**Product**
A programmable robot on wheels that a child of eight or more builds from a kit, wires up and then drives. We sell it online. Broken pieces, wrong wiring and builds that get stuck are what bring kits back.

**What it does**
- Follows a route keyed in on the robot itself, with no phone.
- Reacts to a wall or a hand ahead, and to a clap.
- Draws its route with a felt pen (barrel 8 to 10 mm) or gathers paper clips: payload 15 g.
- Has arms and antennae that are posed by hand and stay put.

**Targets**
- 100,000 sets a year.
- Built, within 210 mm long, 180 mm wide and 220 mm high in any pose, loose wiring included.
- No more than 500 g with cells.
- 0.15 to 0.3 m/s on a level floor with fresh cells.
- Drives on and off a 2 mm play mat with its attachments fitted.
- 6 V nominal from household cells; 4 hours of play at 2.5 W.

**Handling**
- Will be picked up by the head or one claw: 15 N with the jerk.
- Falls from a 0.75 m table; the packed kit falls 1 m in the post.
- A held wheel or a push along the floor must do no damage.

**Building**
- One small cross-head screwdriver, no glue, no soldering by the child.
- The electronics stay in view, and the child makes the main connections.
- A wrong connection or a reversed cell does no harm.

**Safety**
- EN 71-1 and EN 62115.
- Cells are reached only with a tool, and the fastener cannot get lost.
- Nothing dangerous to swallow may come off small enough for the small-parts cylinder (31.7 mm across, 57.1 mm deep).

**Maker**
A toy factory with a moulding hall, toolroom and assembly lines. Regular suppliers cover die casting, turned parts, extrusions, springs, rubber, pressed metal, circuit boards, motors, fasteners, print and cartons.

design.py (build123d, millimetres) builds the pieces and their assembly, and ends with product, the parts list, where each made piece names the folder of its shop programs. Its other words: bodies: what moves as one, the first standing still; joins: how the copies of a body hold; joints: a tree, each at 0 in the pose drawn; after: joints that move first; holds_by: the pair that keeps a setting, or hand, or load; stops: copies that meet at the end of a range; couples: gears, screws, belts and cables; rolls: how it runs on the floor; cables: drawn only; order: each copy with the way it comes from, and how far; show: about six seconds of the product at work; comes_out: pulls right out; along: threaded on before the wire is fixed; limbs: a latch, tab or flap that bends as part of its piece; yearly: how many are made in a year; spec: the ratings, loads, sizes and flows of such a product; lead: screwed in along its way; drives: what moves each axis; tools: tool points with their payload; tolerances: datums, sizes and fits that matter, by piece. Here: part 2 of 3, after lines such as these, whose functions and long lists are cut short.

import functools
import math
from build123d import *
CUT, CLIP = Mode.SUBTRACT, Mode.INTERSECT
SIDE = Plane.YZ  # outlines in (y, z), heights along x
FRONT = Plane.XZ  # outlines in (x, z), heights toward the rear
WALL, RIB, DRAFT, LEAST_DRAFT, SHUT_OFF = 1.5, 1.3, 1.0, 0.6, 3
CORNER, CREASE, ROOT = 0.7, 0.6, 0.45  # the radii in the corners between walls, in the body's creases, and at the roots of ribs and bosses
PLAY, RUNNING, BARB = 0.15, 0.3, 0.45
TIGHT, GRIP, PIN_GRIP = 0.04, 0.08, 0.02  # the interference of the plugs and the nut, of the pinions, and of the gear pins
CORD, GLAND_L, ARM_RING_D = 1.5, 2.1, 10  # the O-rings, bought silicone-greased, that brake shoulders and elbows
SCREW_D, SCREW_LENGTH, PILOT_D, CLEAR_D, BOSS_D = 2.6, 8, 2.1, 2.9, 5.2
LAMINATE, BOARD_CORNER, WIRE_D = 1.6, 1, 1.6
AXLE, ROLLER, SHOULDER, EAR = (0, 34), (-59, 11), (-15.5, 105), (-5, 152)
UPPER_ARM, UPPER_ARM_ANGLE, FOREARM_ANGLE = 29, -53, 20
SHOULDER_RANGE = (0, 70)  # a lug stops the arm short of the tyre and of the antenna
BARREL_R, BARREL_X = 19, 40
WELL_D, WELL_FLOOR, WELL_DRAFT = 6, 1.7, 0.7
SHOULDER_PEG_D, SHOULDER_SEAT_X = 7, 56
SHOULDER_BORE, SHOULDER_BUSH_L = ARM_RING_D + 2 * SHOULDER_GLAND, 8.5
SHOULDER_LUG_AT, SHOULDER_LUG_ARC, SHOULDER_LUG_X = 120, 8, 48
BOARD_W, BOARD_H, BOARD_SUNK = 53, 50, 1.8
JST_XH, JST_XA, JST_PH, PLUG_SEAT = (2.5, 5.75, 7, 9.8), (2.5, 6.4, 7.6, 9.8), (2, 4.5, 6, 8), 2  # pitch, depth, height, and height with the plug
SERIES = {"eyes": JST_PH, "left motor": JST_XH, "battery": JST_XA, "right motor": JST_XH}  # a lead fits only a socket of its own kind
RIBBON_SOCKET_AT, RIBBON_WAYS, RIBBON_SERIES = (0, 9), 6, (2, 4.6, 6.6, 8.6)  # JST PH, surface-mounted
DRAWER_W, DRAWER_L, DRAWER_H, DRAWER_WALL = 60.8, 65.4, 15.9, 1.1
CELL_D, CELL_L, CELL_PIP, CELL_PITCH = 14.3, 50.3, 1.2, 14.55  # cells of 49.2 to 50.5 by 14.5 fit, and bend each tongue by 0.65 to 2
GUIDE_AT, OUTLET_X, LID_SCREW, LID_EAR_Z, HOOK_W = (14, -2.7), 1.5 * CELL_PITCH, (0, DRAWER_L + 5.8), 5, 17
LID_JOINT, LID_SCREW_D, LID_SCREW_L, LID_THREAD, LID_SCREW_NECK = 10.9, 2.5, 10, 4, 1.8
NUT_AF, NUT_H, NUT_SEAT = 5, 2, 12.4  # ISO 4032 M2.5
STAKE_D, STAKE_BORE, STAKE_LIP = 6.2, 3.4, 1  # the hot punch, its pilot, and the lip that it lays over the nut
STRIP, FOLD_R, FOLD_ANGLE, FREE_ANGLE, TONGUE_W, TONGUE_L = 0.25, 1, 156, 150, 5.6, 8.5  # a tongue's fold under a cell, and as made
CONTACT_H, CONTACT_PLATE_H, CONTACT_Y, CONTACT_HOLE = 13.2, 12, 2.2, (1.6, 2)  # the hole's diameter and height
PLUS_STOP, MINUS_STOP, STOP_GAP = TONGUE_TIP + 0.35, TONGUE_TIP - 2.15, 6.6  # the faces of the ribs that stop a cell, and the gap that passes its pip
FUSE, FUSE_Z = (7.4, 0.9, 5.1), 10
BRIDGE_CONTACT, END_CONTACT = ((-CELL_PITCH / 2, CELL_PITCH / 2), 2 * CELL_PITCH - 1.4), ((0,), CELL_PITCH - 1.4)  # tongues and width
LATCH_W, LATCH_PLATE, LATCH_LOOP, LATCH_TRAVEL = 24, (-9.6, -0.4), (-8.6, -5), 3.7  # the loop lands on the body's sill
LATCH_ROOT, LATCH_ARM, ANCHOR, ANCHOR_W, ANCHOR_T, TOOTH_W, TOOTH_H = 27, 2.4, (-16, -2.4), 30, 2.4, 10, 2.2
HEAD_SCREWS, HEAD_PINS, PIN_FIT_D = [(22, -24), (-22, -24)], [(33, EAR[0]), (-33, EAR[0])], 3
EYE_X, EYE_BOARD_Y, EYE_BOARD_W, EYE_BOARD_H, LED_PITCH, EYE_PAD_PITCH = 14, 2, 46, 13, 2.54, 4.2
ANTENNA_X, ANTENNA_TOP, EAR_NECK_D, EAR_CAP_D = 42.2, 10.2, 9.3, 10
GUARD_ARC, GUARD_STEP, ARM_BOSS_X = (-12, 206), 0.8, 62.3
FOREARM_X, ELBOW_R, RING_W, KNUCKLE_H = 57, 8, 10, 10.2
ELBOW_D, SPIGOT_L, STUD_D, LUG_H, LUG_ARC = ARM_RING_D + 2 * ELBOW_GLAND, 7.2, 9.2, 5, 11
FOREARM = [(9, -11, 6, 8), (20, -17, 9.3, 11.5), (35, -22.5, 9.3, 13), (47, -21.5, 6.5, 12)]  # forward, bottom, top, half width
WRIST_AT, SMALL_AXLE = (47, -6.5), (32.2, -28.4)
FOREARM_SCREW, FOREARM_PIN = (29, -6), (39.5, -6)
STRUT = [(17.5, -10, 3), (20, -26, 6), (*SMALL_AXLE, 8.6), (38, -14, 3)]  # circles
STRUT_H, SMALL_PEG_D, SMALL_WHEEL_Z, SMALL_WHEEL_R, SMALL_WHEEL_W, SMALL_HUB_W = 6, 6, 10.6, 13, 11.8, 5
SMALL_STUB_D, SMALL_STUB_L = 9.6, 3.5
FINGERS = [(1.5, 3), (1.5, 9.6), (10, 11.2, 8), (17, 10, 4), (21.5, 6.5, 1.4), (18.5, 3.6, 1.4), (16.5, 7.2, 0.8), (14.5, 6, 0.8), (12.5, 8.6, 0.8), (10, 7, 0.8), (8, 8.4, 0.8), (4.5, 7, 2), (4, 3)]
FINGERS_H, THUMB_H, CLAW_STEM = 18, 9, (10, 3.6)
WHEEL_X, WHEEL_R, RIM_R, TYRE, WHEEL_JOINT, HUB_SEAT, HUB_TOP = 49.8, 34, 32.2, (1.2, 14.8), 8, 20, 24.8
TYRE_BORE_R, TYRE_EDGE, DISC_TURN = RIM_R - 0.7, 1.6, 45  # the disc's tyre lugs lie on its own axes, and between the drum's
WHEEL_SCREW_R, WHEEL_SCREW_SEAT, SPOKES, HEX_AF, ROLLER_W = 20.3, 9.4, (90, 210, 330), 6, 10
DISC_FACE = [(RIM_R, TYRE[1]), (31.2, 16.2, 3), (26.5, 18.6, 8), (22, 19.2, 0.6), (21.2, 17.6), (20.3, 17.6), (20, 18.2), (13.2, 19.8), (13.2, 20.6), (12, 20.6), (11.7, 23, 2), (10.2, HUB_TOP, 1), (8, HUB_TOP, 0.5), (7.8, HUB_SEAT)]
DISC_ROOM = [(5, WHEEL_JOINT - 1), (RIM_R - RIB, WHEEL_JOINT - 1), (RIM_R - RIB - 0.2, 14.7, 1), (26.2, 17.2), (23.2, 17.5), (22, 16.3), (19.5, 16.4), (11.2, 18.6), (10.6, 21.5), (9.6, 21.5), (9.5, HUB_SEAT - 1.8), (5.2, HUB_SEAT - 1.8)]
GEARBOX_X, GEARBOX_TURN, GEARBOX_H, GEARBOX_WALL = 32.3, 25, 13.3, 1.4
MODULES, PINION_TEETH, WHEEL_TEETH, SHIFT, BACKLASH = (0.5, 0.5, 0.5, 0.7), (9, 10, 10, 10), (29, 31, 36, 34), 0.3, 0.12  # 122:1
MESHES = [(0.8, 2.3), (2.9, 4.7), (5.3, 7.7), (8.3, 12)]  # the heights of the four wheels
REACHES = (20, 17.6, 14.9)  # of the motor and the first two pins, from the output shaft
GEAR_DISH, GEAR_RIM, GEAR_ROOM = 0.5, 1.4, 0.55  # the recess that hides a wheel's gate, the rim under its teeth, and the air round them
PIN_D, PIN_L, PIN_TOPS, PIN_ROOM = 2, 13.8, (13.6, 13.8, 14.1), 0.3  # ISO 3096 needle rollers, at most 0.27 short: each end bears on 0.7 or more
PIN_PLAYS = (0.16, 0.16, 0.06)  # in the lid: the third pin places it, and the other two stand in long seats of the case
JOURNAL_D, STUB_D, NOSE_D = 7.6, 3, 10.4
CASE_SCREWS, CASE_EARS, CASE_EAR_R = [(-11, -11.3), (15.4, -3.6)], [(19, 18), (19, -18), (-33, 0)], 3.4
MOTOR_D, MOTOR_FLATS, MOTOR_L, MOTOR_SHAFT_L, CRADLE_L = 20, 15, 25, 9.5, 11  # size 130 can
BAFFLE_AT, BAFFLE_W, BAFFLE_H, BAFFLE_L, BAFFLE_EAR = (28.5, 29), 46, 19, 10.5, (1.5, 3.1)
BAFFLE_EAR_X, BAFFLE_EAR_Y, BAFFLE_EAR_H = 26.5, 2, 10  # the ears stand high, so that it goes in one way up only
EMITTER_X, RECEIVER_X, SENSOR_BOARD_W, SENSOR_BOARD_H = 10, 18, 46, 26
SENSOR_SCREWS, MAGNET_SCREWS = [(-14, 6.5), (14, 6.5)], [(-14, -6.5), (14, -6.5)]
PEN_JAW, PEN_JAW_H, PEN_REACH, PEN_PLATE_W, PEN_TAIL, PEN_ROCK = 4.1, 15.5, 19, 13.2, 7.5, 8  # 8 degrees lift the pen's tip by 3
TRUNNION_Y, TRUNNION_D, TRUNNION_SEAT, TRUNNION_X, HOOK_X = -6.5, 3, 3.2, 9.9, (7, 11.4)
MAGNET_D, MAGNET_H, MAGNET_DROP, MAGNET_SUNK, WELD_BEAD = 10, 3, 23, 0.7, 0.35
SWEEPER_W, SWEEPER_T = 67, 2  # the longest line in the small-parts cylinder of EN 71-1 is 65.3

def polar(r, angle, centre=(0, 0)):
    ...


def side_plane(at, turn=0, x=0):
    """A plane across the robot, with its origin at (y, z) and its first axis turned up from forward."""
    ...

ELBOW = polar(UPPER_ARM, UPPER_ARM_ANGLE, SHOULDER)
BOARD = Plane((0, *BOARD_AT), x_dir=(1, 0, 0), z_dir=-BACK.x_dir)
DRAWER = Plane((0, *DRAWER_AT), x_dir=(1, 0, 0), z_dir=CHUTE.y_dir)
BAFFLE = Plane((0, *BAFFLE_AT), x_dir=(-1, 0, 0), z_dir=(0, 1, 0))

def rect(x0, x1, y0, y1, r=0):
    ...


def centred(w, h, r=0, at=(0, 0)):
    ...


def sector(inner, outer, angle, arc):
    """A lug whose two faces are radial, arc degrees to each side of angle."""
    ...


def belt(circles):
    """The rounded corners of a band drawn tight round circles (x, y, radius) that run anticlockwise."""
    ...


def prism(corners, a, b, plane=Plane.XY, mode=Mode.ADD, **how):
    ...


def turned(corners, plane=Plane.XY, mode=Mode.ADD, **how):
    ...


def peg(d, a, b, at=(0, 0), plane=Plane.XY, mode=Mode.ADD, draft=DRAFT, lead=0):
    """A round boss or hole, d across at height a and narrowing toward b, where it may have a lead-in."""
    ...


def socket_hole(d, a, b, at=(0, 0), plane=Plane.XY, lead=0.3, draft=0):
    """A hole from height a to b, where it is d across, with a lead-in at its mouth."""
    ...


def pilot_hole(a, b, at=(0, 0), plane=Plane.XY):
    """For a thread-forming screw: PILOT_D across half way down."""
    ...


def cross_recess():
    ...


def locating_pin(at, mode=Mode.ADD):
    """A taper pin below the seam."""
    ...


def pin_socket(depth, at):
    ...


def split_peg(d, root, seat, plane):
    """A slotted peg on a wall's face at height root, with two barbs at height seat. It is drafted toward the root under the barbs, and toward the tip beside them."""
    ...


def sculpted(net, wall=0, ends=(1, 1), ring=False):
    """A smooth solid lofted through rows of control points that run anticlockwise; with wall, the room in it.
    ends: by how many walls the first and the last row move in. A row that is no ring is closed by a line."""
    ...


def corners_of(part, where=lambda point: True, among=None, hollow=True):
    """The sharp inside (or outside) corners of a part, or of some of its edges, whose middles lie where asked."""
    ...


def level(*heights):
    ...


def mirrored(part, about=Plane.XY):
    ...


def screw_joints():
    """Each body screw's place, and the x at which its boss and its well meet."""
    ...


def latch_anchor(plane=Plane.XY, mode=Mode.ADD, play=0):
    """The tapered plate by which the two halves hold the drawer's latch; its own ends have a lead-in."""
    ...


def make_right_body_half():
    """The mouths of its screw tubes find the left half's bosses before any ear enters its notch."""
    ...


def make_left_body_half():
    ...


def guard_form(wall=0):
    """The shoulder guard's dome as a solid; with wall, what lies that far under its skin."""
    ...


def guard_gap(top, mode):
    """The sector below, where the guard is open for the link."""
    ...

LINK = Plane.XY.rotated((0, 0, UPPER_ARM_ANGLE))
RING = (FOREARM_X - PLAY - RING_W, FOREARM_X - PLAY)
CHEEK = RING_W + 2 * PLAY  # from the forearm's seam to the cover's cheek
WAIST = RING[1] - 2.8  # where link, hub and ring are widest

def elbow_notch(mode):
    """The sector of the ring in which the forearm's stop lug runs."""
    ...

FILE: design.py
@functools.cache
def make_right_upper_arm():
    hub_foot, elbow, floor = BARREL_X + PLAY, Plane(polar(UPPER_ARM, UPPER_ARM_ANGLE)), SHOULDER_SEAT_X - PLAY
    link = [(0, -9.6), (15, -7.4), (UPPER_ARM - 2, -7), (UPPER_ARM - 2, 7), (15, 7.4), (0, 9.6)]
    with BuildPart() as panel:
        add(guard_form(-0.5))
        add(guard_form(GUARD_STEP), mode=CUT)
        prism([(-30, 49.5), (5, 49, 10), (16, 48, 6), (20.6, 41, 1), (30, 40.5), (30, 60), (-30, 60)], -30, 30, Plane((0, 0, 0), polar(1, 97), polar(1, 7)), CLIP, draft=0)
    with BuildPart() as arm:
        # Guard
        add(guard_form())
        add(panel.part, mode=CUT)
        add(guard_form(WALL + GUARD_STEP / 2), mode=CUT)
        guard_gap(60, CUT)
        # Link, elbow ring, hub and boss
        prism(link, WAIST, RING[0] + 0.2, LINK)
        prism(link, WAIST, RING[1] - 0.4, LINK, draft=45)
        turned([(0, RING[0]), (ELBOW_R + 0.1, RING[0]), (ELBOW_R + 0.3, WAIST), (ELBOW_R + 0.2, RING[1]), (0, RING[1])], elbow)
        turned([(0, hub_foot + 4), (10.9, hub_foot + 4), (11.1, WAIST), (11, 56.2, 0.5), (10, 56.2), (9.8, ARM_BOSS_X, 1), (7, ARM_BOSS_X, 0.5), (6.8, floor), (0, floor)])
        peg(13.5, ARM_BOSS_X, floor, mode=CUT)
        # Cored from the inside
        peg(18.2, hub_foot, floor - WALL, mode=CUT)
        prism([(12.5, -5.6), (UPPER_ARM - 9.6, -5.2), (UPPER_ARM - 9.6, 5.2), (12.5, 5.6)], RING[0] - 1, WAIST - 0.3, LINK, CUT)
        # Sleeve with the O-ring's seat, and the elbow's bore
        peg(SHOULDER_BORE - 0.2, hub_foot + GLAND_L, floor - 1, draft=-LEAST_DRAFT)
        peg(ARM_RING_D, hub_foot + GLAND_L, hub_foot, draft=0, lead=0.2)
        socket_hole(SHOULDER_PEG_D + RUNNING, hub_foot, SHOULDER_SEAT_X, lead=0.5, draft=LEAST_DRAFT)
        socket_hole(ELBOW_D, RING[1], RING[0], plane=elbow, lead=0.4, draft=LEAST_DRAFT)
        peg(ELBOW_D + 1, RING[0], RING[0] + 0.7, plane=elbow, mode=CUT, draft=40)
        elbow_notch(CUT)
        # The sector of the hub in which the body's stop lug runs
        arc = SHOULDER_LUG_AT - SHOULDER_RANGE[1] - SHOULDER_LUG_ARC, SHOULDER_LUG_AT - SHOULDER_RANGE[0] + SHOULDER_LUG_ARC
        turned(rect(8, 13, hub_foot, SHOULDER_LUG_X + RUNNING), mode=CUT, arc=arc)
    return arm.part


def make_left_upper_arm():
    return mirrored(make_right_upper_arm())


@functools.cache
def forearm_form(wall=0):
    """One half of the forearm as a solid, from the seam outward; with wall, the room in it."""
    lean = math.tan(math.radians(1.5))
    net = []
    for k, (u, low, high, half) in enumerate(FOREARM):
        mid, tall = (low + high) / 2, (high - low) / 2
        shape = [(1, -0.2), (0.98, 0.45), (0.5, 1), (-0.5, 1), (-0.98, 0.45), (-1, -0.2)]
        net.append([(u + lean * w * half * (-1 if k else 1), mid + v * tall, w * half) for v, w in shape])
    with BuildPart() as form:
        add(sculpted(net, wall))
        split(bisect_by=Plane.XY.offset(-wall / 4))
    return form.part


@functools.cache
def shell_form(wall=0):
    """The white half with its wheel strut; with wall, the room in it."""
    past = -wall / 3
    with BuildPart() as form:
        add(forearm_form(wall))
        prism(belt(STRUT), past, STRUT_H - wall, grow=-wall, edge=2.5 - wall)
        peg(16 - 2 * wall, 1, SMALL_WHEEL_Z - PLAY - wall - SMALL_STUB_L * (wall > 0), SMALL_AXLE, lead=0.4)
    return form.part


def knuckle_pockets(mode):
    for angles in ((-62, -38, -15), (15, 38)):
        prism([(*polar(9.1, a), 0.8) for a in angles] + [(*polar(6.5, a), 0.8) for a in angles[::-1]], -0.1, 5, mode=mode, draft=2)


def wrist_notch(mode):
    prism(centred(8, CLAW_STEM[0] + 0.3, at=WRIST_AT), -1, CLAW_STEM[1] / 2 + 0.1, mode=mode)


@functools.cache
def make_right_forearm_shell():
    root, seat, cap = SMALL_WHEEL_Z - PLAY - SMALL_STUB_L, SMALL_WHEEL_Z + SMALL_HUB_W + PLAY, KNUCKLE_H - 0.9 - WALL
    with BuildPart() as bosses:  # with two ribs in front of the knuckle
        peg(BOSS_D, 0, 14, FOREARM_SCREW, draft=-DRAFT)
        pilot_hole(0, 15, FOREARM_SCREW)
        peg(PIN_FIT_D + 2.4, 0, 14, FOREARM_PIN, draft=-DRAFT)
        pin_socket(15, FOREARM_PIN)
        for v, end in ((-7, FOREARM_SCREW[0] - 1.8), (2.5, 22)):
            prism(rect(FOREARM[0][0], end, v - 0.6, v + 0.6), 0.3, 14, draft=-LEAST_DRAFT)
        add(forearm_form(WALL / 2), mode=CLIP)
    with BuildPart() as shell:
        add(shell_form())
        peg(2 * ELBOW_R + 4.4, 0, 6.5, (1.5, -1), draft=8, lead=0.5)
        prism(rect(-12, 3, -14, 12), -1, 8, mode=CUT, draft=-2)
        turned([(0, 0), (ELBOW_R, 0), (ELBOW_R - 0.2, KNUCKLE_H, 0.8), (5.3, KNUCKLE_H), (4.5, KNUCKLE_H - 0.9), (0, KNUCKLE_H - 0.9)])
        add(shell_form(WALL), mode=CUT)
        # Elbow spigot, stop lug and screw boss
        peg(ELBOW_D, 0, -SPIGOT_L, draft=LEAST_DRAFT, lead=0.3)
        prism(sector(5.5, ELBOW_R - 0.05, 0, LUG_ARC), 0, -LUG_H + PLAY, draft=LEAST_DRAFT)
        peg(STUD_D, -SPIGOT_L, cap, mode=CUT, draft=LEAST_DRAFT)
        peg(STUD_D + 0.6, -SPIGOT_L, 0.6 - SPIGOT_L, mode=CUT, draft=45)
        peg(BOSS_D, 0, cap + 0.2, draft=-LEAST_DRAFT)
        pilot_hole(0, cap)
        knuckle_pockets(CUT)
        add(bosses.part)
        wrist_notch(CUT)
        socket_hole(SMALL_STUB_D + RUNNING, SMALL_WHEEL_Z - PLAY, root, SMALL_AXLE, draft=DRAFT)
        split_peg(SMALL_PEG_D, root, seat, Plane(SMALL_AXLE))
    return shell.part


def make_left_forearm_shell():
    return mirrored(make_right_forearm_shell())


@functools.cache
def cover_form(wall=0):
    """The grey half with the root of its cheek; with wall, the room in it."""
    with BuildPart() as form:
        add(forearm_form(wall))
        prism(rect(FOREARM[0][0] + 0.1, 22, -8, -0.5, 2.2), 1, CHEEK + WALL - wall, grow=-wall, edge=0 if wall else 0.8)
        if wall:
            prism(rect(0, FOREARM[0][0] + 0.7 + wall, -15, 12), -2, 14, mode=CUT, draft=-DRAFT)
    return form.part


def ring_room(top, mode):
    prism(rect(-12, FOREARM[0][0] + 1, -13, 10), -1, top, mode=mode, draft=SHUT_OFF)


def forearm_wells(mode):
    for at, d in ((FOREARM_SCREW, WELL_D), ((0, 0), WELL_D - 0.5)):
        peg(d, WELL_FLOOR, 15, at, mode=mode, draft=-DRAFT)
        peg(CLEAR_D, WELL_FLOOR + 1, 0, at, mode=mode, draft=0)


@functools.cache
def make_left_forearm_cover():
    with BuildPart() as bosses:
        peg(WELL_D + 2.8, 0, 14, FOREARM_SCREW, draft=-DRAFT)
        peg(PIN_FIT_D + 0.8, 0, 14, FOREARM_PIN, draft=-LEAST_DRAFT)
        add(forearm_form(WALL / 2), mode=CLIP)
    with BuildPart() as pin:  # flatted toward the stud, so that it only clocks the cover
        locating_pin(FOREARM_PIN)
        prism(centred(PIN_FIT_D - 0.8, 2 * PIN_FIT_D, at=FOREARM_PIN), 0, -6, mode=CLIP)
    with BuildPart() as cover:
        add(cover_form())
        # Cheek, and the stud with the O-ring's seat
        ring_room(CHEEK, CUT)
        prism([(0, -7.6), (14, -7.4), (14, -1.1), (9, -1.1), (5, 4), (0, 4)], CHEEK, CHEEK + WALL - 0.2)
        peg(2 * ELBOW_R, CHEEK, CHEEK + WALL - 0.1)
        add(cover_form(WALL), mode=CUT)
        peg(ELBOW_D - 0.2, CHEEK, SPIGOT_L + GLAND_L, draft=0)
        peg(ARM_RING_D, CHEEK, SPIGOT_L + PLAY, draft=0, lead=0.2)
        peg(STUD_D - 0.2, CHEEK, 0, draft=LEAST_DRAFT, lead=0.3)
        add([bosses.part, pin.part])
        forearm_wells(CUT)
        wrist_notch(CUT)
    return cover.part


def make_right_forearm_cover():
    return mirrored(make_left_forearm_cover())


def make_arm_ring():
    with BuildPart() as ring:
        Torus((ARM_RING_D + CORD) / 2, CORD / 2)
    return ring.part


def make_claw():
    """Fingers on +y and thumb on -y reach toward +x; the stem's head lies behind the forearm's front wall."""
    with BuildPart() as claw:
        prism(FINGERS, 0, FINGERS_H / 2)
        prism([(1.5, 9), (1.5, 10.2), (10, 11.9, 8), (17.3, 10.7, 4), (21, 7.5), (17, 8.5)], 0, 0.7, draft=0)
        prism([(x, -y, *r) for x, y, *r in FINGERS], 0, THUMB_H / 2)
        prism(rect(-2.3, 1.5, -CLAW_STEM[1] / 2, CLAW_STEM[1] / 2), 0, CLAW_STEM[0] / 2)
        prism(rect(-WALL - 2.2, -WALL - 0.4, -4.5, 4.5), 0, CLAW_STEM[0] / 2)
        mirror(about=Plane.XY)
        turned([(0, 0.1), (11.6, 0.3), (11.6, 2, 0.6), (0, 2.3)], SIDE)
    return claw.part


def make_forearm_wheel():
    """Nine pockets with round corners leave its ribs."""
    r, w, bore, ribs = SMALL_WHEEL_R, SMALL_WHEEL_W, SMALL_PEG_D + RUNNING, 9
    hub, rim = bore / 2 + 1.5, r - 1.3
    with BuildPart() as pocket:
        turned([(hub + 0.1, 1.4), (r - 3.3, 1.4, 3), (r - 1.5, 2.4, 1.5), (rim + 0.02, w + 1), (hub - 0.2, w + 1)])
        prism([(0, 0), (2 * r, 0), polar(2 * r, 360 / ribs)], 1.2, w + 2, mode=CLIP, draft=-LEAST_DRAFT, grow=-0.7)
        fillet(corners_of(pocket.part, lambda p: p.Z < w, hollow=False), CORNER - 0.1)
    with BuildPart() as wheel:
        turned([(0, 0), (r - 3, 0), (r - 0.2, 1.5, 1), (r, w), (0, w)])
        turned([(0, SMALL_HUB_W), (hub + 0.2, SMALL_HUB_W), (rim - 0.05, w - 0.7), (rim, w + 1), (0, w + 1)], mode=CUT)
        with PolarLocations(0, ribs):
            add(pocket.part, mode=CUT)
        peg(SMALL_STUB_D + 0.1, 0, -SMALL_STUB_L, lead=0.3)
        fillet(corners_of(wheel.part, level(0)), ROOT)
        socket_hole(bore, -SMALL_STUB_L, SMALL_HUB_W + 1, lead=0.5, draft=LEAST_DRAFT)
    return wheel.part


# ---------------------------------------------------------------- Wheels


def hexagon(flats, turn=30):
    return [polar(flats / math.sqrt(3), turn + 60 * k) for k in range(6)]


DISC_SPOKES = [angle - DISC_TURN for angle in SPOKES]


def wheel_wells(mode):
    for angle in DISC_SPOKES:
        peg(WELL_D + 0.2, 22, WHEEL_SCREW_SEAT, polar(WHEEL_SCREW_R, angle), mode=mode)
        peg(CLEAR_D, WHEEL_SCREW_SEAT + 1, WHEEL_JOINT, polar(WHEEL_SCREW_R, angle), mode=mode, draft=0)


def make_wheel_disc():
    groove_floor = lambda r: 19.4 - (r - 13.2) * 0.235
    raised = [(13, 18), (13, 20.7), (24.2, 20.3, 20), (30, 17.9, 0.5), (30.3, 15.5)]
    with BuildPart() as spoke:
        turned(raised, arc=(-30, 30))
        prism([(12, -2.2), (20.3, -4, 8), (24.5, -4.2), (31, -6.4), (31, 6.4), (24.5, 4.2), (20.3, 4, 8), (12, 2.2)], 15, 22, mode=CLIP, draft=3)
    with BuildPart() as disc:
        turned([(0, WHEEL_JOINT), (RIM_R - 0.15, WHEEL_JOINT), *DISC_FACE, (0, HUB_SEAT)])
        # Tyre lugs, spokes, pads and fine grooves
        for angle in range(0, 360, 90):
            turned([(RIM_R - 1.8, TYRE[1]), (WHEEL_R - 1.2, TYRE[1]), (WHEEL_R - 1.3, TYRE[1] + 1, 0.5), (RIM_R - 1.8, TYRE[1] + 1.3)], arc=(angle - 16, angle + 16))
        for angle in DISC_SPOKES:
            add(Rot(0, 0, angle) * spoke.part)
            for pad in (40, 80):
                turned([(24, 18), (24.1, 19.9, 0.3), (26.8, 19.5, 6), (29.2, 18.3, 0.4), (29.4, 16.3)], arc=(angle + pad - 10, angle + pad + 10))
            for r, arc in ((15.3, (22, 52)), (17.6, (22, 70)), (16.4, (76, 100))):
                turned(rect(r - 0.3, r + 0.3, groove_floor(r), 21), mode=CUT, arc=(angle + arc[0], angle + arc[1]))
            for inner, outer, turn in ((15.1, 17.8, 24), (13.6, 15.5, 40), (17.4, 19.4, 66), (14, 18.8, 98)):
                turned([(inner, groove_floor(inner) - 0.1), (outer, groove_floor(outer) - 0.1), (outer, 21), (inner, 21)], mode=CUT, arc=(angle + turn - 1, angle + turn + 1))
        # Cored from the inside
        turned(DISC_ROOM, mode=CUT)
        peg(10.3, WHEEL_JOINT + 1, 0.2, lead=0.4)
        prism(hexagon(HEX_AF + 0.1, 30 - DISC_TURN), HUB_SEAT + 1, -1, mode=CUT, draft=-LEAST_DRAFT)
        peg(HEX_AF + 2.6, -0.3, 1, mode=CUT, draft=45)
        for angle in DISC_SPOKES:  # their mouths take the drum's bosses, and clock it
            peg(WELL_D + 2.8, 17.8, WHEEL_JOINT - 2, polar(WHEEL_SCREW_R, angle))
            socket_hole(BOSS_D + 0.25, WHEEL_JOINT - 2, WHEEL_JOINT, polar(WHEEL_SCREW_R, angle), draft=2)
        wheel_wells(CUT)
    return disc.part


def make_wheel_drum():
    with BuildPart() as drum:
        turned([(0, 0), (RIM_R - 0.1, 0), (RIM_R, TYRE[0]), (RIM_R - 0.15, WHEEL_JOINT), (RIM_R - RIB, WHEEL_JOINT), (RIM_R - RIB - 0.15, 1.4, 0.6), (0, 1.4)])
        socket_hole(10.2, 1.4, -1)
        for angle in range(0, 360, 90):
            turned(rect(RIM_R - 1, WHEEL_R - 0.7, 0, TYRE[0]), arc=(angle - 16, angle + 16))
        for angle in SPOKES:
            at = polar(WHEEL_SCREW_R, angle)  # bosses
            peg(BOSS_D + 0.2, 1, WHEEL_JOINT, at)
            pilot_hole(WHEEL_JOINT, 0.9, at)
            turned(rect(8.5, 28, -1, 2), mode=CUT, arc=(angle + 17, angle + 103))
    return drum.part


def make_tyre():
    """Its bore is a good 2% under the rim; it is stretched over the dome of the closed wheel, and drawn as moulded"""
    with BuildPart() as tyre:
        turned([(TYRE_BORE_R, TYRE[0] + 1.6), (TYRE_BORE_R + 0.8, TYRE[0]), (WHEEL_R, TYRE[0], 0.8), (WHEEL_R, TYRE[1], TYRE_EDGE), (TYRE_BORE_R, TYRE[1])])
    return tyre.part


def make_roller():
    r, half, bore = ROLLER[1], ROLLER_W / 2, BOSS_D + 0.3 + RUNNING
    hub = bore / 2 + 1.5
    with BuildPart() as pocket:
        turned([(hub + 0.1, 0.8), (r - 2.2, 0.8), (r - 2.08, half + 1), (hub - 0.02, half + 1)])
        prism(rect(0.6, r, 0.6, r), 0, half + 2, mode=CLIP, draft=-DRAFT)
        fillet(corners_of(pocket.part, lambda p: p.Z < half, hollow=False), CORNER)
    with BuildPart() as roller:
        turned([(bore / 2, 0), (r, 0), (r - 0.05, 0.7), (r - 0.5, 1.1), (r - 0.6, half, 0.4), (r - 2.15, half), (r - 2.2, half - 1), (hub + 0.1, half - 1), (hub + 0.05, half), (bore / 2 + 0.3, half), (bore / 2, half - 0.3)])
        with PolarLocations(0, 4):
            add(pocket.part, mode=CUT)
        mirror(about=Plane.XY)
    return roller.part

# ---------------------------------------------------------------- Gearboxes


def centres(stage):
    return MODULES[stage] * (PINION_TEETH[stage] + WHEEL_TEETH[stage]) / 2


def wheel_radii(stage):
    """Root and tip."""
    return [MODULES[stage] * (WHEEL_TEETH[stage] / 2 - SHIFT + depth) for depth in (-1.25, 1)]


def shaft_places():
    """Motor, three gear pins and output shaft."""
    places, angle, reaches = [], 180, [*REACHES, centres(3)]
    for stage, (near, far) in enumerate(zip(reaches, reaches[1:])):
        places.append(polar(near, angle))
        angle -= math.degrees(math.acos((near ** 2 + far ** 2 - centres(stage) ** 2) / (2 * near * far)))
    return [*places, polar(reaches[3], angle), (0, 0)]


SHAFTS = shaft_places()
LID_RIM = 1.1  # stands inside the case's wall, level with the first wheel
BAYS = [(*SHAFTS[stage + 1], wheel_radii(stage)[1] + GEAR_ROOM + GEARBOX_WALL + LID_RIM * (stage == 0)) for stage in range(4)]
CASE = belt([(*SHAFTS[0], 5.6), (*CASE_SCREWS[0], 3.2), BAYS[3], (*CASE_SCREWS[1], 3.2), *BAYS[2::-1]])
NOSE_TOP = WHEEL_X - GEARBOX_X - 0.3


def gear_turns(output):
    """The angles at which the five shafts stand in mesh."""
    turns = [output]
    for stage in (3, 2, 1, 0):
        (x0, y0), (x1, y1), teeth = SHAFTS[stage], SHAFTS[stage + 1], WHEEL_TEETH[stage]
        line = math.degrees(math.atan2(y1 - y0, x1 - x0))
        turns.insert(0, (line - (turns[0] - line - 180 - 180 / teeth) * teeth / PINION_TEETH[stage]) % 360)
    return turns


def spur(teeth, module, shift, a, b):
    """Involute teeth at 20 degrees with full round roots, from height a to b."""
    pressure, pitch = math.radians(20), module * teeth / 2
    base, root, tip = pitch * math.cos(pressure), pitch + module * (shift - 1.25), pitch + module * min(1 + shift, 1.1)
    involute = lambda r: math.tan(math.acos(base / r)) - math.acos(base / r)
    thick = module * (math.pi / 2 + 2 * shift * math.tan(pressure)) - BACKLASH / 2
    low = max(base, root + 0.5 * module)
    flank = [(r, math.degrees(thick / (2 * pitch) + involute(pitch) - involute(r))) for r in (low, (low + tip) / 2, tip)]
    edges = []
    for k in range(teeth):
        mid, step = 360 * k / teeth, 360 / teeth
        rising, falling = ([polar(r, mid + side * angle) for r, angle in flank] for side in (-1, 1))
        edges += [Edge.make_three_point_arc(*rising), Edge.make_line(rising[2], falling[2]), Edge.make_three_point_arc(*falling[::-1]),
                  Edge.make_three_point_arc(falling[0], polar(root, mid + step / 2), polar(low, mid + step - flank[0][1]))]
    add(Pos(0, 0, a) * Solid.extrude(Face(Wire(edges)), (0, 0, b - a)))


def pinion_teeth(stage, a, b):
    spur(PINION_TEETH[stage], MODULES[stage], SHIFT, a, b)


def wheel_teeth(stage):
    spur(WHEEL_TEETH[stage], MODULES[stage], -SHIFT, *MESHES[stage])


def gear_ends(stage):
    """The heights of a compound gear's two thrust faces."""
    return MESHES[stage][0] + GEAR_DISH, MESHES[stage + 1][1] + 0.1


def gear_dish(stage, mode):
    peg(2 * (wheel_radii(stage)[0] - GEAR_RIM), MESHES[stage][0], gear_ends(stage)[0], mode=mode, draft=30)


def compound_gear(stage):
    foot, top = gear_ends(stage)
    with BuildPart() as gear:
        wheel_teeth(stage)
        pinion_teeth(stage + 1, MESHES[stage][1], top)
        gear_dish(stage, CUT)
        socket_hole(PIN_D + 0.12, foot, top + 1, lead=0.15)
    return gear.part


def make_first_gear():
    return compound_gear(0)


def make_second_gear():
    return compound_gear(1)


def make_third_gear():
    return compound_gear(2)


def make_motor_pinion():
    """Pressed onto the loose motor, against an anvil under the shaft's tail, until the flat punch meets the shaft's tip. It passes the lid's hole."""
    foot = MESHES[0][0] - 0.2
    with BuildPart() as pinion:
        pinion_teeth(0, foot, MOTOR_SHAFT_L - GEARBOX_WALL)
        socket_hole(PIN_D - GRIP, foot, GEARBOX_H, lead=0.15)
    return pinion.part


def make_output_gear():
    """Moulded with the wheel's shaft, whose barbed tip shows in the hub."""
    (low, high), shoulder, seat = MESHES[3], WHEEL_X - GEARBOX_X + 0.1, WHEEL_X - GEARBOX_X + HUB_SEAT + PLAY
    with BuildPart() as gear:
        wheel_teeth(3)
        peg(2 * (wheel_radii(3)[0] - GEAR_RIM - 0.5), high, low + 1.8, mode=CUT, draft=5)
        turned([(0, -GEARBOX_WALL), (STUB_D / 2 - 0.3, -GEARBOX_WALL), (STUB_D / 2, 0.3 - GEARBOX_WALL), (STUB_D / 2, 1.2), (1.95, 1.2), (2.05, low + 0.1),
                (4.6, low + 0.1), (4.6, GEARBOX_H - 0.2), (JOURNAL_D / 2, GEARBOX_H - 0.2), (JOURNAL_D / 2, shoulder), (0, shoulder)])
        prism(hexagon(HEX_AF), seat + 1, shoulder, draft=-LEAST_DRAFT)
        prism(hexagon(HEX_AF), seat + 1, seat + 3.2, draft=20)
        prism([(-HEX_AF / 2 - BARB, seat), (HEX_AF / 2 + BARB, seat), (HEX_AF / 2 + BARB, seat + 0.6), (2, seat + 3), (-2, seat + 3), (-HEX_AF / 2 - BARB, seat + 0.6)], -1.2, 1.2, FRONT, draft=0)
        shaft_coring(seat, CUT)
    return gear.part


def shaft_coring(seat, mode):
    prism(centred(1.7, 10), seat + 4, seat - 8, mode=mode, draft=LEAST_DRAFT)
    peg(2.9, seat + 4, MESHES[3][0] + 2, mode=mode, draft=LEAST_DRAFT)


def make_gearbox_case():
    floor = GEARBOX_H + GEARBOX_WALL
    with BuildPart() as case:
        prism(CASE, 0, floor, draft=LEAST_DRAFT, edge=CORNER + GEARBOX_WALL)
        prism(CASE, -0.1, GEARBOX_H, mode=CUT, draft=LEAST_DRAFT, grow=-GEARBOX_WALL)
        peg(NOSE_D + 0.1, floor, NOSE_TOP, lead=0.3)
        for stage, at in enumerate(SHAFTS[1:4]):
            peg(3.9, gear_ends(stage)[1] + PLAY, GEARBOX_H + 0.2, at, draft=-LEAST_DRAFT)
        for at in CASE_SCREWS:
            peg(BOSS_D - 0.3, 0, GEARBOX_H + 0.2, at, draft=-LEAST_DRAFT)
        fillet(corners_of(case.part, lambda p: p.Z < floor - 0.1), CORNER)
        fillet(corners_of(case.part, level(floor)), ROOT)
        socket_hole(JOURNAL_D + RUNNING * 0.7, GEARBOX_H, NOSE_TOP + 1, draft=LEAST_DRAFT)
        for stage, at in enumerate(SHAFTS[1:4]):
            peg(4.4, floor, max(PIN_TOPS) + 0.9, at, draft=30)
            socket_hole(PIN_D - PIN_GRIP, gear_ends(stage)[1] + PLAY, PIN_TOPS[stage], at, lead=0.15)  # the pin is pressed to its floor
        for at in CASE_SCREWS:
            pilot_hole(0, GEARBOX_H - 1.5, at)
    return case.part


def motor_can(a, b, grow=0, mode=Mode.ADD, draft=0, at=(0, 0)):
    with BuildPart() as can:
        peg(MOTOR_D + 2 * grow, a, b, at, draft=draft)
        prism(centred(MOTOR_FLATS + 2 * grow, 2 * MOTOR_D, at=at), a, b, mode=CLIP, draft=draft)
    add(can.part, mode=mode)


def hook_windows(mode):
    """The openings through which the mould forms the motor's two hooks."""
    flat, end = MOTOR_FLATS / 2, -GEARBOX_WALL - MOTOR_L - PLAY
    with BuildPart() as window:
        prism(rect(flat - 1.2, flat + 1, -2.5, 2.5), end, 0, draft=-SHUT_OFF)
        prism(rect(0, flat + 0.1, -flat, flat), end, 0, mode=CLIP, draft=-LEAST_DRAFT)
    for turn in (0, 180):
        add(Pos(*SHAFTS[0]) * Rot(0, 0, turn) * window.part, mode=mode)


def make_gearbox_lid():
    back, flat = -GEARBOX_WALL, MOTOR_FLATS / 2
    end = back - MOTOR_L - PLAY
    with BuildPart() as hook:
        prism([(flat + 0.2, -1), (flat + 1.6, -1), (flat + 1.35, end - 2.4), (flat + 0.4, end - 2.4), (flat - 0.7, end - 0.5), (flat - 0.7, end), (flat + 0.05, end)], -5, 5, FRONT, draft=0)
        prism(centred(40, 4.6), end - 3, 0, mode=CLIP, draft=-SHUT_OFF)
    with BuildPart() as lid:
        prism(CASE, 0, 1, draft=0, grow=-GEARBOX_WALL - 0.06)
        prism(CASE, -1, 2, mode=CUT, draft=0, grow=-GEARBOX_WALL - LID_RIM)
        for at in CASE_SCREWS:
            peg(BOSS_D + 1.6, -1, 2, at, mode=CUT, draft=0)
        prism(CASE, 0, back, draft=0)
        for at in CASE_EARS:
            reach, way = math.hypot(*at), Plane.XY.rotated((0, 0, math.degrees(math.atan2(at[1], at[0]))))
            prism(belt([(6, 0, 5), (reach, 0, CASE_EAR_R)]), 0, back, way, draft=0)
            prism(rect(2, reach - 3.1, -0.6, 0.6), back, back - 2.6, way, draft=LEAST_DRAFT)
        peg(STUB_D + 3.2, back, back - 2.6)
        motor_can(0, back - CRADLE_L, GEARBOX_WALL + 0.1, draft=LEAST_DRAFT, at=SHAFTS[0])
        motor_can(back, back - CRADLE_L - 1, 0.05, CUT, draft=-LEAST_DRAFT, at=SHAFTS[0])
        fillet(corners_of(lid.part, level(back)), ROOT)
        for turn in (0, 180):
            add(Pos(*SHAFTS[0]) * Rot(0, 0, turn) * hook.part)
        hook_windows(CUT)
        peg(6.1, 2, back - 1, SHAFTS[0], mode=CUT, draft=0)
        for stage, at in enumerate(SHAFTS[1:4]):
            peg(3.9, gear_ends(stage)[0] - PLAY, -0.2, at, draft=-LEAST_DRAFT)
            socket_hole(PIN_D + PIN_PLAYS[stage], gear_ends(stage)[0] - PLAY, PIN_TOPS[stage] - PIN_L - PIN_ROOM, at, lead=0.15, draft=LEAST_DRAFT)
        peg(STUB_D + 3, 0, 1)
        socket_hole(STUB_D + RUNNING * 0.7, 1, back - 3, lead=0.15)
        for at in CASE_SCREWS + CASE_EARS:
            peg(CLEAR_D, 1, back - 1, at, mode=CUT, draft=0)
    return lid.part


def make_motor():
    with BuildPart() as motor:
        motor_can(0, -MOTOR_L)
        fillet(motor.faces().sort_by(Axis.Z)[-1].edges(), CORNER)
        peg(6, 0, 1.6, draft=0)
        peg(10, -MOTOR_L, -MOTOR_L - 2, draft=0)
        for side in (-1, 1):
            prism(centred(1.8, 0.4, at=(0, side * 7.5)), -MOTOR_L, -MOTOR_L - 2, draft=0)
        peg(PIN_D + 0.1, 2, -MOTOR_L - 3, mode=CUT, draft=0)
    return motor.part


def make_motor_shaft():
    with BuildPart() as shaft:
        peg(PIN_D, -MOTOR_L - 3, MOTOR_SHAFT_L, draft=0, lead=0.2)
    return shaft.part


def make_gear_pin():
    with BuildPart() as pin:
        peg(PIN_D, 0, PIN_L, draft=0)
        chamfer(pin.edges().filter_by(GeomType.CIRCLE), 0.2)
    return pin.part


# ---------------------------------------------------------------- Battery drawer


def lead_outlets(mode):
    for x in (-OUTLET_X, OUTLET_X):
        prism(rect(x - 1.15, x + 1.15, -1, CONTACT_Y - 0.3), -1, 3.4, mode=mode)


def cell_bay():
    """About a cell's axis, with its plus end at y = 0. Ribs stop the cell before a tongue yields, and keep a reversed cell off the plus tongue"""
    plate, foot = CONTACT_Y + STRIP + 0.05, DRAWER_WALL / 2
    with BuildPart() as bay:
        for end, stop in ((Plane.XY, PLUS_STOP), (Plane((0, DRAWER_L), (-1, 0, 0), (0, 0, 1)), MINUS_STOP)):
            for side in (-1, 1):
                prism(centred(1.1, CONTACT_Y - 0.7, at=(side * 1.75, (CONTACT_Y + 0.7) / 2)), foot, CONTACT_H, end, draft=LEAST_DRAFT)
                with BuildPart() as rib:
                    prism(rect(side * STOP_GAP / 2, side * (STOP_GAP / 2 + 1.2), plate, stop), foot, 10.5, draft=LEAST_DRAFT)
                    prism([(stop + 0.5, 8), (stop + 0.5, 11), (stop - 1.6, 11)], -CELL_PITCH, CELL_PITCH, SIDE, CUT, draft=0)
                add(end.location * rib.part)
        prism(rect(-0.6, 0.6, DRAWER_L - MINUS_STOP + 0.55, DRAWER_L - plate - 1), foot, 7.5, draft=LEAST_DRAFT)  # behind the minus tongue, against a reversed cell's pip
    return bay.part


def polarity_signs(place):
    for size, y in (((4, 1.1), PLUS_STOP + 4.5), ((1.1, 4), PLUS_STOP + 4.5), ((4, 1.1), DRAWER_L - PLUS_STOP - 4.5)):
        prism(centred(*size, at=(4.3, y)), DRAWER_WALL / 2, DRAWER_WALL + 0.3, Plane(place), draft=0)


BAY_PLACES = [Pos((k - 1.5) * CELL_PITCH, DRAWER_L / 2) * Rot(0, 0, 0 if k % 2 else 180) * Pos(0, -DRAWER_L / 2) for k in range(4)]


def make_battery_drawer():
    half, wall, (guide_x, guide_y), bay = DRAWER_W / 2, DRAWER_WALL, GUIDE_AT, cell_bay()
    with BuildPart() as drawer:
        prism(rect(-half, half, 0, DRAWER_L, 1.6), DRAWER_H, 0, draft=LEAST_DRAFT, edge=0.6)
        prism(rect(-half, half, 0, DRAWER_L, 1.6), DRAWER_H + 0.1, wall, mode=CUT, draft=LEAST_DRAFT, grow=-wall)
        add([place * bay for place in BAY_PLACES])
        for k in (-1, 0, 1):  # dividers between the cells
            prism(centred(1.2, DRAWER_L - 36, at=(k * CELL_PITCH, DRAWER_L / 2)), 0.5, 5)
        for k, y in [(k, 2) for k in range(-2, 3)] + [(k, DRAWER_L - 2) for k in (-2, 0, 2)]:  # and between the contacts
            prism(centred(1.1, CONTACT_Y + 0.4, at=(k * CELL_PITCH, y)), 0.5, 6.5, draft=LEAST_DRAFT)
        # Round corners along the floor, but for the slots in which the contacts stand
        fillet(corners_of(drawer.part, lambda p: level(wall)(p) and abs(min(p.Y, DRAWER_L - p.Y) - CONTACT_Y - STRIP / 2) > STRIP), wall / 2)
        for place in BAY_PLACES:
            polarity_signs(place)
        # The nose's lead-in, and the fillet behind it
        prism([(DRAWER_L - 2.1, wall - 0.1), (DRAWER_L - wall, wall - 0.1), (DRAWER_L - wall, wall + 1)], wall - half, half - wall, SIDE, draft=0)
        prism([(DRAWER_L - 1.7, -0.1), (DRAWER_L + 0.1, -0.1), (DRAWER_L + 0.1, 1.7)], -DRAWER_W, DRAWER_W, SIDE, CUT, draft=0)
        for x in (-guide_x, guide_x):
            peg(6.2, 11.6, 1, (x, guide_y), draft=LEAST_DRAFT, lead=0.4)
            prism(rect(x - 1.6, x + 1.6, -1.2, 0.6), 11.6, 1.4, draft=LEAST_DRAFT)
            peg(3.2, 12, 0, (x, guide_y), mode=CUT, draft=LEAST_DRAFT)
        prism(rect(-HOOK_W / 2 + 1.8, HOOK_W / 2 - 1.8, -1.5, 0.6), DRAWER_H, DRAWER_H - 2, draft=0)  # nose for the lid's hook
        prism(rect(-4.6, 4.6, DRAWER_L - 0.8, LID_SCREW[1] + 4, 0.5), LID_EAR_Z + 1.5, LID_EAR_Z, draft=0)
        # The lid's screw is wound through the ear once; undone, its thread stays in the tube
        peg(6.4, LID_EAR_Z + 1, LID_JOINT, LID_SCREW)
        peg(CLEAR_D + 0.3, LID_JOINT, LID_EAR_Z + 1.5, LID_SCREW, mode=CUT)
        peg(LID_SCREW_NECK + 0.4, LID_EAR_Z + 2, LID_EAR_Z - 1, LID_SCREW, mode=CUT, draft=0)
        prism([(0.5, 0.5), (0.5, -TOOTH_H), (1.3, -TOOTH_H), (5.8, 0.5)], -TOOTH_W / 2, TOOTH_W / 2, SIDE, draft=0)  # the tooth that the latch catches
        lead_outlets(CUT)
    return drawer.part


def battery_lid_blank():
    """The lid as moulded, with the nut's pocket open."""
    half, top = DRAWER_W / 2, DRAWER_H + DRAWER_WALL
    with BuildPart() as lid:
        prism(rect(-half, half, 0, DRAWER_L, 1.6), DRAWER_H, top, draft=0, edge=0.5)
        # Hook: two straps and a bar under the drawer's nose
        prism(rect(-HOOK_W / 2, HOOK_W / 2, -1.7, -0.1), top, 7.5, draft=LEAST_DRAFT)
        prism(rect(-HOOK_W / 2 + 0.1, HOOK_W / 2 - 0.1, -1, 1), DRAWER_H, top, draft=0)
        hook_window(CUT)
        # Boss with a pocket for the nut, which the screw draws onto its floor
        prism(rect(-4.6, 4.6, DRAWER_L - 1, LID_SCREW[1] + 4, 0.5), DRAWER_H, top, draft=0)
        peg(NUT_AF + 2.7, LID_JOINT, DRAWER_H, LID_SCREW, draft=-LEAST_DRAFT)
        nut_pocket(CUT)
    return lid.part


def make_battery_lid():
    """Once the nut is in, the mouth of its pocket is heat-staked over it"""
    nut_top = NUT_SEAT + NUT_H
    with BuildPart() as lid:
        add(battery_lid_blank())
        peg(STAKE_D, DRAWER_H + DRAWER_WALL, nut_top, LID_SCREW, mode=CUT, draft=0)
        turned(rect(STAKE_BORE / 2, STAKE_D / 2, nut_top, nut_top + STAKE_LIP), Plane(LID_SCREW))
    return lid.part


def nut_pocket(mode):
    at, grip = Plane(LID_SCREW), NUT_SEAT + NUT_H + 0.5
    prism(hexagon(NUT_AF - TIGHT, 0), NUT_SEAT, grip, at, mode, draft=0)
    prism(hexagon(NUT_AF - TIGHT, 0), grip, DRAWER_H + DRAWER_WALL, at, mode, draft=-3)
    peg(CLEAR_D, NUT_SEAT, LID_JOINT, plane=at, mode=mode, draft=0)


def hook_window(mode):
    prism(rect(-HOOK_W / 2 + 1.6, HOOK_W / 2 - 1.6, -2.5, 0.5), DRAWER_H - 2 - 0.1, DRAWER_H + 2, mode=mode, draft=-DRAFT)


def make_drawer_latch():
    """In the drawer's axes. Pressing the dished loop down frees the drawer."""
    half, (foot, top) = LATCH_W / 2, LATCH_PLATE
    with BuildPart() as latch:
        prism([(0.1 - half, -2), (0.1 - half, -11, 5), (0, -15.5, 16), (half - 0.1, -11, 5), (half - 0.1, -2)], *LATCH_LOOP, edge=0.7)
        prism([(-half + 2, -1), (-half + 2, -9.6, 3.4), (0, -13.4, 14), (half - 2, -9.6, 3.4), (half - 2, -1)], LATCH_LOOP[0] + WALL, -4, mode=CUT, draft=-DRAFT)
        prism([(-3.3, foot), (-1.5, foot), (-1.4, ANCHOR[1] - LATCH_ARM), (-1.5, top), (-2.3, top), (-3.2, top - 0.9), (-3.3, LATCH_LOOP[0])], -half, half, SIDE, draft=0)
        # Spring arm, catch and anchor
        prism(rect(1 - half, half - 1, -2, LATCH_ROOT + 1), ANCHOR[1] - LATCH_ARM, ANCHOR[1], draft=0)
        prism(rect(-TOOTH_W / 2, TOOTH_W / 2, -2, 0.5), ANCHOR[1] - 1, top, draft=0)
        latch_anchor()
    return latch.part


def contact_edge(width):
    """One side of a contact's plate, from its foot up; the barb bites into a divider of the drawer."""
    half = width / 2
    return [(half, 0, 0.8), (half, 3, 0), (half + 0.35, 4.6, 0), (half, 4.6, 0), (half, CONTACT_PLATE_H, 0.8)]


def contact(tongues, width):
    """A plate in the xz plane with tongues folded down from its top edge toward +y"""
    centre, end = (STRIP + FOLD_R, CONTACT_H), 180 - FOLD_ANGLE
    with BuildPart() as part:
        with BuildSketch(SIDE):
            with BuildLine():
                outer = CenterArc(centre, FOLD_R + STRIP, 180, -FOLD_ANGLE)
                inner = CenterArc(centre, FOLD_R, 180, -FOLD_ANGLE)
                Polyline(outer @ 1, polar(TONGUE_L, end - 90, tuple(outer @ 1)), polar(TONGUE_L, end - 90, tuple(inner @ 1)), inner @ 1)
                Polyline(outer @ 0, (0, CONTACT_H - 2), (STRIP, CONTACT_H - 2), inner @ 0)
            make_face()
        tongue = extrude(amount=TONGUE_W / 2, both=True, mode=Mode.PRIVATE)
        prism(contact_edge(width) + [(-x, z, r) for x, z, r in contact_edge(width)[::-1]], 0, -STRIP, FRONT, draft=0)
        with Locations(*[(x, 0, 0) for x in tongues]):
            add(tongue)
        for x in tongues:
            peg(CONTACT_HOLE[0], 1, -1, (x, CONTACT_HOLE[1]), FRONT, CUT, draft=0)
    return part.part


def make_bridge_contact():
    return contact(*BRIDGE_CONTACT)


def make_end_contact():
    return contact(*END_CONTACT)


def make_cell_fuse():
    """A 2920 chip, soldered across the backs of the two middle contacts"""
    with BuildPart() as fuse:
        Box(*FUSE)
    return fuse.part


def make_lid_screw():
    with BuildPart() as screw:
        r, neck, tip = LID_SCREW_D / 2, LID_SCREW_NECK / 2, -LID_SCREW_L
        turned([(0, tip), (r - 0.3, tip), (r, tip + 0.3), (r, tip + LID_THREAD), (neck, tip + LID_THREAD + 0.3), (neck, 0), (2.5, 0), (2.5, 0.9), (1.45, 2.1), (0, 2.1)])
        cross_recess()
    return screw.part


def make_lid_nut():
    with BuildPart() as nut:
        prism(hexagon(NUT_AF, 0), 0, NUT_H, draft=0)
        r = NUT_AF / 2
        turned([(LID_SCREW_D / 2, 0), (r, 0), (r + 0.5, 0.4), (r + 0.5, NUT_H - 0.4), (r, NUT_H), (LID_SCREW_D / 2, NUT_H)], mode=CLIP)
    return nut.part


def make_cell():
    with BuildPart() as cell:
        turned([(0, 0), (CELL_D / 2, 0, 0.5), (CELL_D / 2, CELL_L - CELL_PIP, 0.5), (2.55, CELL_L - CELL_PIP), (2.55, CELL_L), (0, CELL_L)])
    return cell.part


# ---------------------------------------------------------------- Sensor baffle and holders


def magnet_pilots(mode):
    for at in MAGNET_SCREWS:
        peg(PILOT_D + 0.1, BAFFLE_L, WALL, at, mode=mode, draft=LEAST_DRAFT)
        peg(PILOT_D + 0.7, BAFFLE_L, BAFFLE_L - 0.5, at, mode=mode, draft=40)


def make_sensor_baffle():
    """The walls between emitters and receivers stand on the board."""
    foot, roof, lip = BAFFLE_EAR[0], BAFFLE_L - WALL, TRUNNION_Y + TRUNNION_SEAT / 2
    ear = [(BAFFLE_EAR_X, BAFFLE_EAR[0]), (BAFFLE_EAR_X, BAFFLE_EAR[1] - 0.5), (BAFFLE_EAR_X - 1, BAFFLE_EAR[1])]
    with BuildPart() as baffle:
        prism(centred(BAFFLE_W, BAFFLE_H, 1.6), foot, BAFFLE_L, draft=LEAST_DRAFT, edge=0.8)
        prism(ear + [(-x, z) for x, z in ear[::-1]], -BAFFLE_EAR_Y - BAFFLE_EAR_H / 2, -BAFFLE_EAR_Y + BAFFLE_EAR_H / 2, FRONT, draft=0)
        prism(centred(BAFFLE_W, BAFFLE_H, 1.4 + CORNER), foot - 0.1, roof, mode=CUT, draft=LEAST_DRAFT, grow=-1.4)
        for side in (-1, 1):
            for x in (EMITTER_X / 2, (EMITTER_X + RECEIVER_X) / 2):
                prism(centred(1, BAFFLE_H - 1.8, at=(side * x, 0)), 0, roof + 0.2, draft=-LEAST_DRAFT)
        for at in SENSOR_SCREWS + MAGNET_SCREWS:
            peg(BOSS_D - 0.2, 0, roof + 0.2, at, draft=-LEAST_DRAFT)
        fillet(corners_of(baffle.part, lambda p: p.Z > foot + 0.1 and abs(p.X) < BAFFLE_W / 2 - 1), ROOT)
        for side in (-1, 1):
            for x in (EMITTER_X, RECEIVER_X):
                peg(5.5, roof - 1, BAFFLE_L + 1, (side * x, 0), mode=CUT)
            prism(rect(side * HOOK_X[0], side * (TRUNNION_X - 0.1), lip, lip + 1.2), BAFFLE_L, BAFFLE_L + TRUNNION_SEAT - 0.3, draft=LEAST_DRAFT)  # over a trunnion of the pen holder
        peg(5, roof - 1, BAFFLE_L + 1, mode=CUT)  # for the microphone
        for at in SENSOR_SCREWS:
            pilot_hole(0, roof, at)
        magnet_pilots(CUT)
    return baffle.part


def make_pen_holder():
    """Two tapered spring arms with V jaws, for barrels of 8 to 10: they press with 3 to 16 N. It rocks on two trunnions that the sweeper bar shuts in,
    so that the pen rests on the paper with its own weight and the holder's, about 0.15 N; its tail and its top edge end the swing."""
    upright = Plane((0, 0, PEN_REACH), x_dir=(1, 0, 0), z_dir=(0, 1, 0))  # outlines in (x, rearward)
    inner = [(3.4, PEN_REACH - 1), (PEN_JAW - 1.6, 3.8), (PEN_JAW, 0), (PEN_JAW - 1.6, -3.8), (PEN_JAW, -6.4, 0.4)]
    outer = [(x + thick, *rest) for (x, *rest), thick in zip(inner, (2.4, 1.7, 1.6, 1.5, 1.5))]
    with BuildPart() as holder:
        prism(inner + outer[::-1], 0, PEN_JAW_H, upright, draft=LEAST_DRAFT)
        for end in (PEN_JAW_H, -PEN_TAIL):
            prism(rect(-PEN_PLATE_W / 2, PEN_PLATE_W / 2, PEN_REACH - 2.4, PEN_REACH), 0, end, upright, draft=LEAST_DRAFT)
        peg(TRUNNION_D, 0, TRUNNION_X, (0, TRUNNION_SEAT / 2 - SWEEPER_T), SIDE, draft=0, lead=0.3)
        mirror(about=SIDE)
    return holder.part


POCKET = centred(MAGNET_D + 0.2, MAGNET_H + 0.2, at=(0, -MAGNET_DROP))


def trunnion_hooks(top):
    """Two blocks on the sweeper bar, before their seats are cut."""
    for side in (-1, 1):
        prism(rect(side * HOOK_X[0], side * HOOK_X[1], TRUNNION_Y - 3.2, TRUNNION_Y + 2.8), 0, top, draft=SHUT_OFF + 0.5)


def make_magnet_holder():
    """A sweeper bar, screwed to the baffle and too long to swallow when it is off. Two ribs stiffen it and set it under the baffle; two hooks carry the pen holder."""
    floor, sole, top, tip = SWEEPER_T - MAGNET_SUNK - MAGNET_D - 0.2, -MAGNET_DROP - 3.1, MAGNET_SCREWS[1][1] + 3.2, SWEEPER_W / 2
    seat, low = TRUNNION_X + 0.2, TRUNNION_Y - TRUNNION_SEAT / 2
    bar = [(12, sole, 20), (tip, sole + 3, 2), (tip, sole + 9, 2), (17.4, sole + 12, 3), (17.4, top, 2.5), (seat, top), (seat, low), (HOOK_X[0], low), (HOOK_X[0], TRUNNION_Y - PEN_TAIL + 1.5)]
    with BuildPart() as holder:
        trunnion_hooks(TRUNNION_SEAT + 1.4)
        prism(rect(-seat, seat, low, 0), TRUNNION_SEAT, -1, mode=CUT, draft=-LEAST_DRAFT)
        prism(bar + [(-x, *rest) for x, *rest in bar[::-1]], 0, SWEEPER_T, draft=0)
        prism(POCKET, 0.2, floor - 1.2, draft=LEAST_DRAFT, grow=1.4)
        for x in (-9, 9):
            prism(rect(x - 0.55, x + 0.55, sole + 2, -BAFFLE_H / 2 - 0.05), 0.2, -2.6, draft=LEAST_DRAFT)
        prism(POCKET, floor, SWEEPER_T + 1, mode=CUT, draft=-LEAST_DRAFT)
        for at in MAGNET_SCREWS:
            peg(CLEAR_D, -1, SWEEPER_T + 1, at, mode=CUT, draft=0)
    return holder.part


def make_magnet_cap():
    """Welded on ultrasonically, it shuts the magnet in: the spigot places it, and the bead round it melts into the holder."""
    with BuildPart() as bead:
        prism(POCKET, 0, -WELD_BEAD, draft=35, grow=1.1)
        prism(POCKET, 0, -WELD_BEAD, mode=CUT, draft=-35, grow=0.5)
    with BuildPart() as cap:
        prism(POCKET, 0, 1.2, draft=DRAFT, grow=1.4, edge=0.5)
        prism(POCKET, 0, -MAGNET_SUNK, draft=3, grow=0.05)
        add(bead.part)
    return cap.part


def make_magnet():
    with BuildPart() as magnet:
        peg(MAGNET_D, 0, MAGNET_H, draft=0)
        chamfer(magnet.edges().filter_by(GeomType.CIRCLE), 0.15)
    return magnet.part


# ---------------------------------------------------------------- Boards and bought parts


def bare_board(width, height, holes):
    with BuildPart() as board:
        with BuildSketch():
            RectangleRounded(width, height, BOARD_CORNER)
            for d, at in holes:
                with Locations(at):
                    Circle(d / 2, mode=CUT)
        extrude(amount=LAMINATE)
    return board.part


def lead_holes(places, pitch=LED_PITCH):
    return [(0.9, (x + side * pitch / 2, 0)) for x in places for side in (-1, 1)]


def make_main_board():
    return bare_board(BOARD_W, BOARD_H, [])


def make_sensor_board():
    """Carries the two infrared pairs and the microphone"""
    return bare_board(SENSOR_BOARD_W, SENSOR_BOARD_H, lead_holes((-RECEIVER_X, -EMITTER_X, EMITTER_X, RECEIVER_X)) + [(CLEAR_D, at) for at in SENSOR_SCREWS])


def make_eye_board():
    """Carries the two eyes"""
    return bare_board(EYE_BOARD_W, EYE_BOARD_H, lead_holes((-EYE_X, EYE_X)))


def make_diode():
    with BuildPart() as diode:
        turned([(0, 0), (2.9, 0), (2.9, 1), (2.5, 1), (2.5, 8.6, 2.45), (0, 8.6)])
        for side in (-1, 1):
            prism(centred(0.5, 0.5, at=(side * LED_PITCH / 2, 0)), 0, -4, draft=0)
    return diode.part


def make_microphone():
    with BuildPart() as capsule:
        peg(6, 0, 3.4, draft=0, lead=0.3)
    return capsule.part


def connector(ways, series, plug):
    """A keyed wire-to-board socket on z = 0, or the plug as it sits in it."""
    pitch, depth, height, top = series
    width = (ways + 1) * pitch - 0.1
    with BuildPart() as part:
        if not plug:
            prism(centred(width, depth), 0, height, draft=0)
        prism(centred(width - 1.4, depth - 1.5), PLUG_SEAT, top, mode=Mode.ADD if plug else CUT, draft=0, grow=plug * TIGHT / 2)
        prism(rect(-1, 1, 0, depth / 2), PLUG_SEAT + 1, top, mode=Mode.ADD if plug else CUT, draft=0)
        if plug:
            prism(centred(width, depth), top - 1, top, draft=0)
            for k in range(ways):
                prism(centred(pitch - 0.6, pitch - 0.2, at=((k - (ways - 1) / 2) * pitch, 0)), top, height, mode=CUT, draft=0)
    return part.part


def make_motor_socket():
    return connector(2, SERIES["left motor"], False)


def make_motor_plug():
    return connector(2, SERIES["left motor"], True)


def make_battery_socket():
    return connector(2, SERIES["battery"], False)


def make_battery_plug():
    return connector(2, SERIES["battery"], True)


def make_eye_socket():
    return connector(2, SERIES["eyes"], False)


def make_eye_plug():
    return connector(2, SERIES["eyes"], True)


def make_ribbon_socket():
    return connector(RIBBON_WAYS, RIBBON_SERIES, False)


def make_ribbon_plug():
    return connector(RIBBON_WAYS, RIBBON_SERIES, True)


def make_screw():
    with BuildPart() as screw:
        turned([(0, -SCREW_LENGTH), (0.25, -SCREW_LENGTH), (SCREW_D / 2, 2.08 - SCREW_LENGTH), (SCREW_D / 2, 0), (2.45, 0), (2.45, 1.25), (1.65, 2.16), (0, 2.16)])
        cross_recess()
    return screw.part


# ---------------------------------------------------------------- Places; of each pair the right one comes first

FLIP = Rot(180, 0, 0)
HEAD_AT = Pos(0, 0, EAR[1])
GEARBOXES = [side_plane(AXLE, GEARBOX_TURN, GEARBOX_X).location, side_plane(AXLE, GEARBOX_TURN, -GEARBOX_X).location * FLIP]
WHEELS = [Rot(0, 0, turn) * side_plane(AXLE, 0, WHEEL_X).location for turn in (0, 180)]
FOREARMS = [side_plane(ELBOW, FOREARM_ANGLE, side * FOREARM_X).location for side in (1, -1)]
GEARS = [[box * Pos(*SHAFTS[k]) * Rot(0, 0, gear_turns(-side * GEARBOX_TURN)[k]) for box, side in zip(GEARBOXES, (1, -1))] for k in range(5)]
BOARD_FACE = BOARD.location * Pos(0, 0, -BOARD_SUNK)
RIBBON_PLACE = BOARD_FACE * Pos(*RIBBON_SOCKET_AT, -LAMINATE) * FLIP

EYE_BOARD = Plane((0, EYE_BOARD_Y, EAR[1]), BAFFLE.x_dir, BAFFLE.z_dir).location
DRAWER_REAR, DRAWER_FRONT = DRAWER.location, DRAWER.location * Pos(0, DRAWER_L) * Rot(0, 0, 180)
ANTENNAE = [side_plane(EAR, 0, side * ANTENNA_X).location for side in (1, -1)]
BAFFLE_FACE = BAFFLE.location * Pos(0, 0, BAFFLE_L)
PEN_PLACE = BAFFLE_FACE * Pos(0, TRUNNION_Y, SWEEPER_T)

if __name__ == "__main__":
    screw, diode, pin, socket, plug, cell = make_screw(), make_diode(), make_gear_pin(), make_motor_socket(), make_motor_plug(), make_cell()
    case, lid, motor, shaft, pinion = make_gearbox_case(), make_gearbox_lid(), make_motor(), make_motor_shaft(), make_motor_pinion()
    first, second, third, output = make_first_gear(), make_second_gear(), make_third_gear(), make_output_gear()
    disc, drum, tyre, claw, small_wheel = make_wheel_disc(), make_wheel_drum(), make_tyre(), make_claw(), make_forearm_wheel()
    bridge, terminal, arm_ring = make_bridge_contact(), make_end_contact(), make_arm_ring()
    assembly = Compound(children=[
        Location() * make_left_body_half(),  # Left body half-1
        Location() * make_right_body_half(),  # Right body half-1
        *[side_plane(at, 0, joint + WELL_FLOOR).location * screw for at, joint in screw_joints()],  # Body screw
        side_plane(ROLLER).location * make_roller(),  # Roller-1
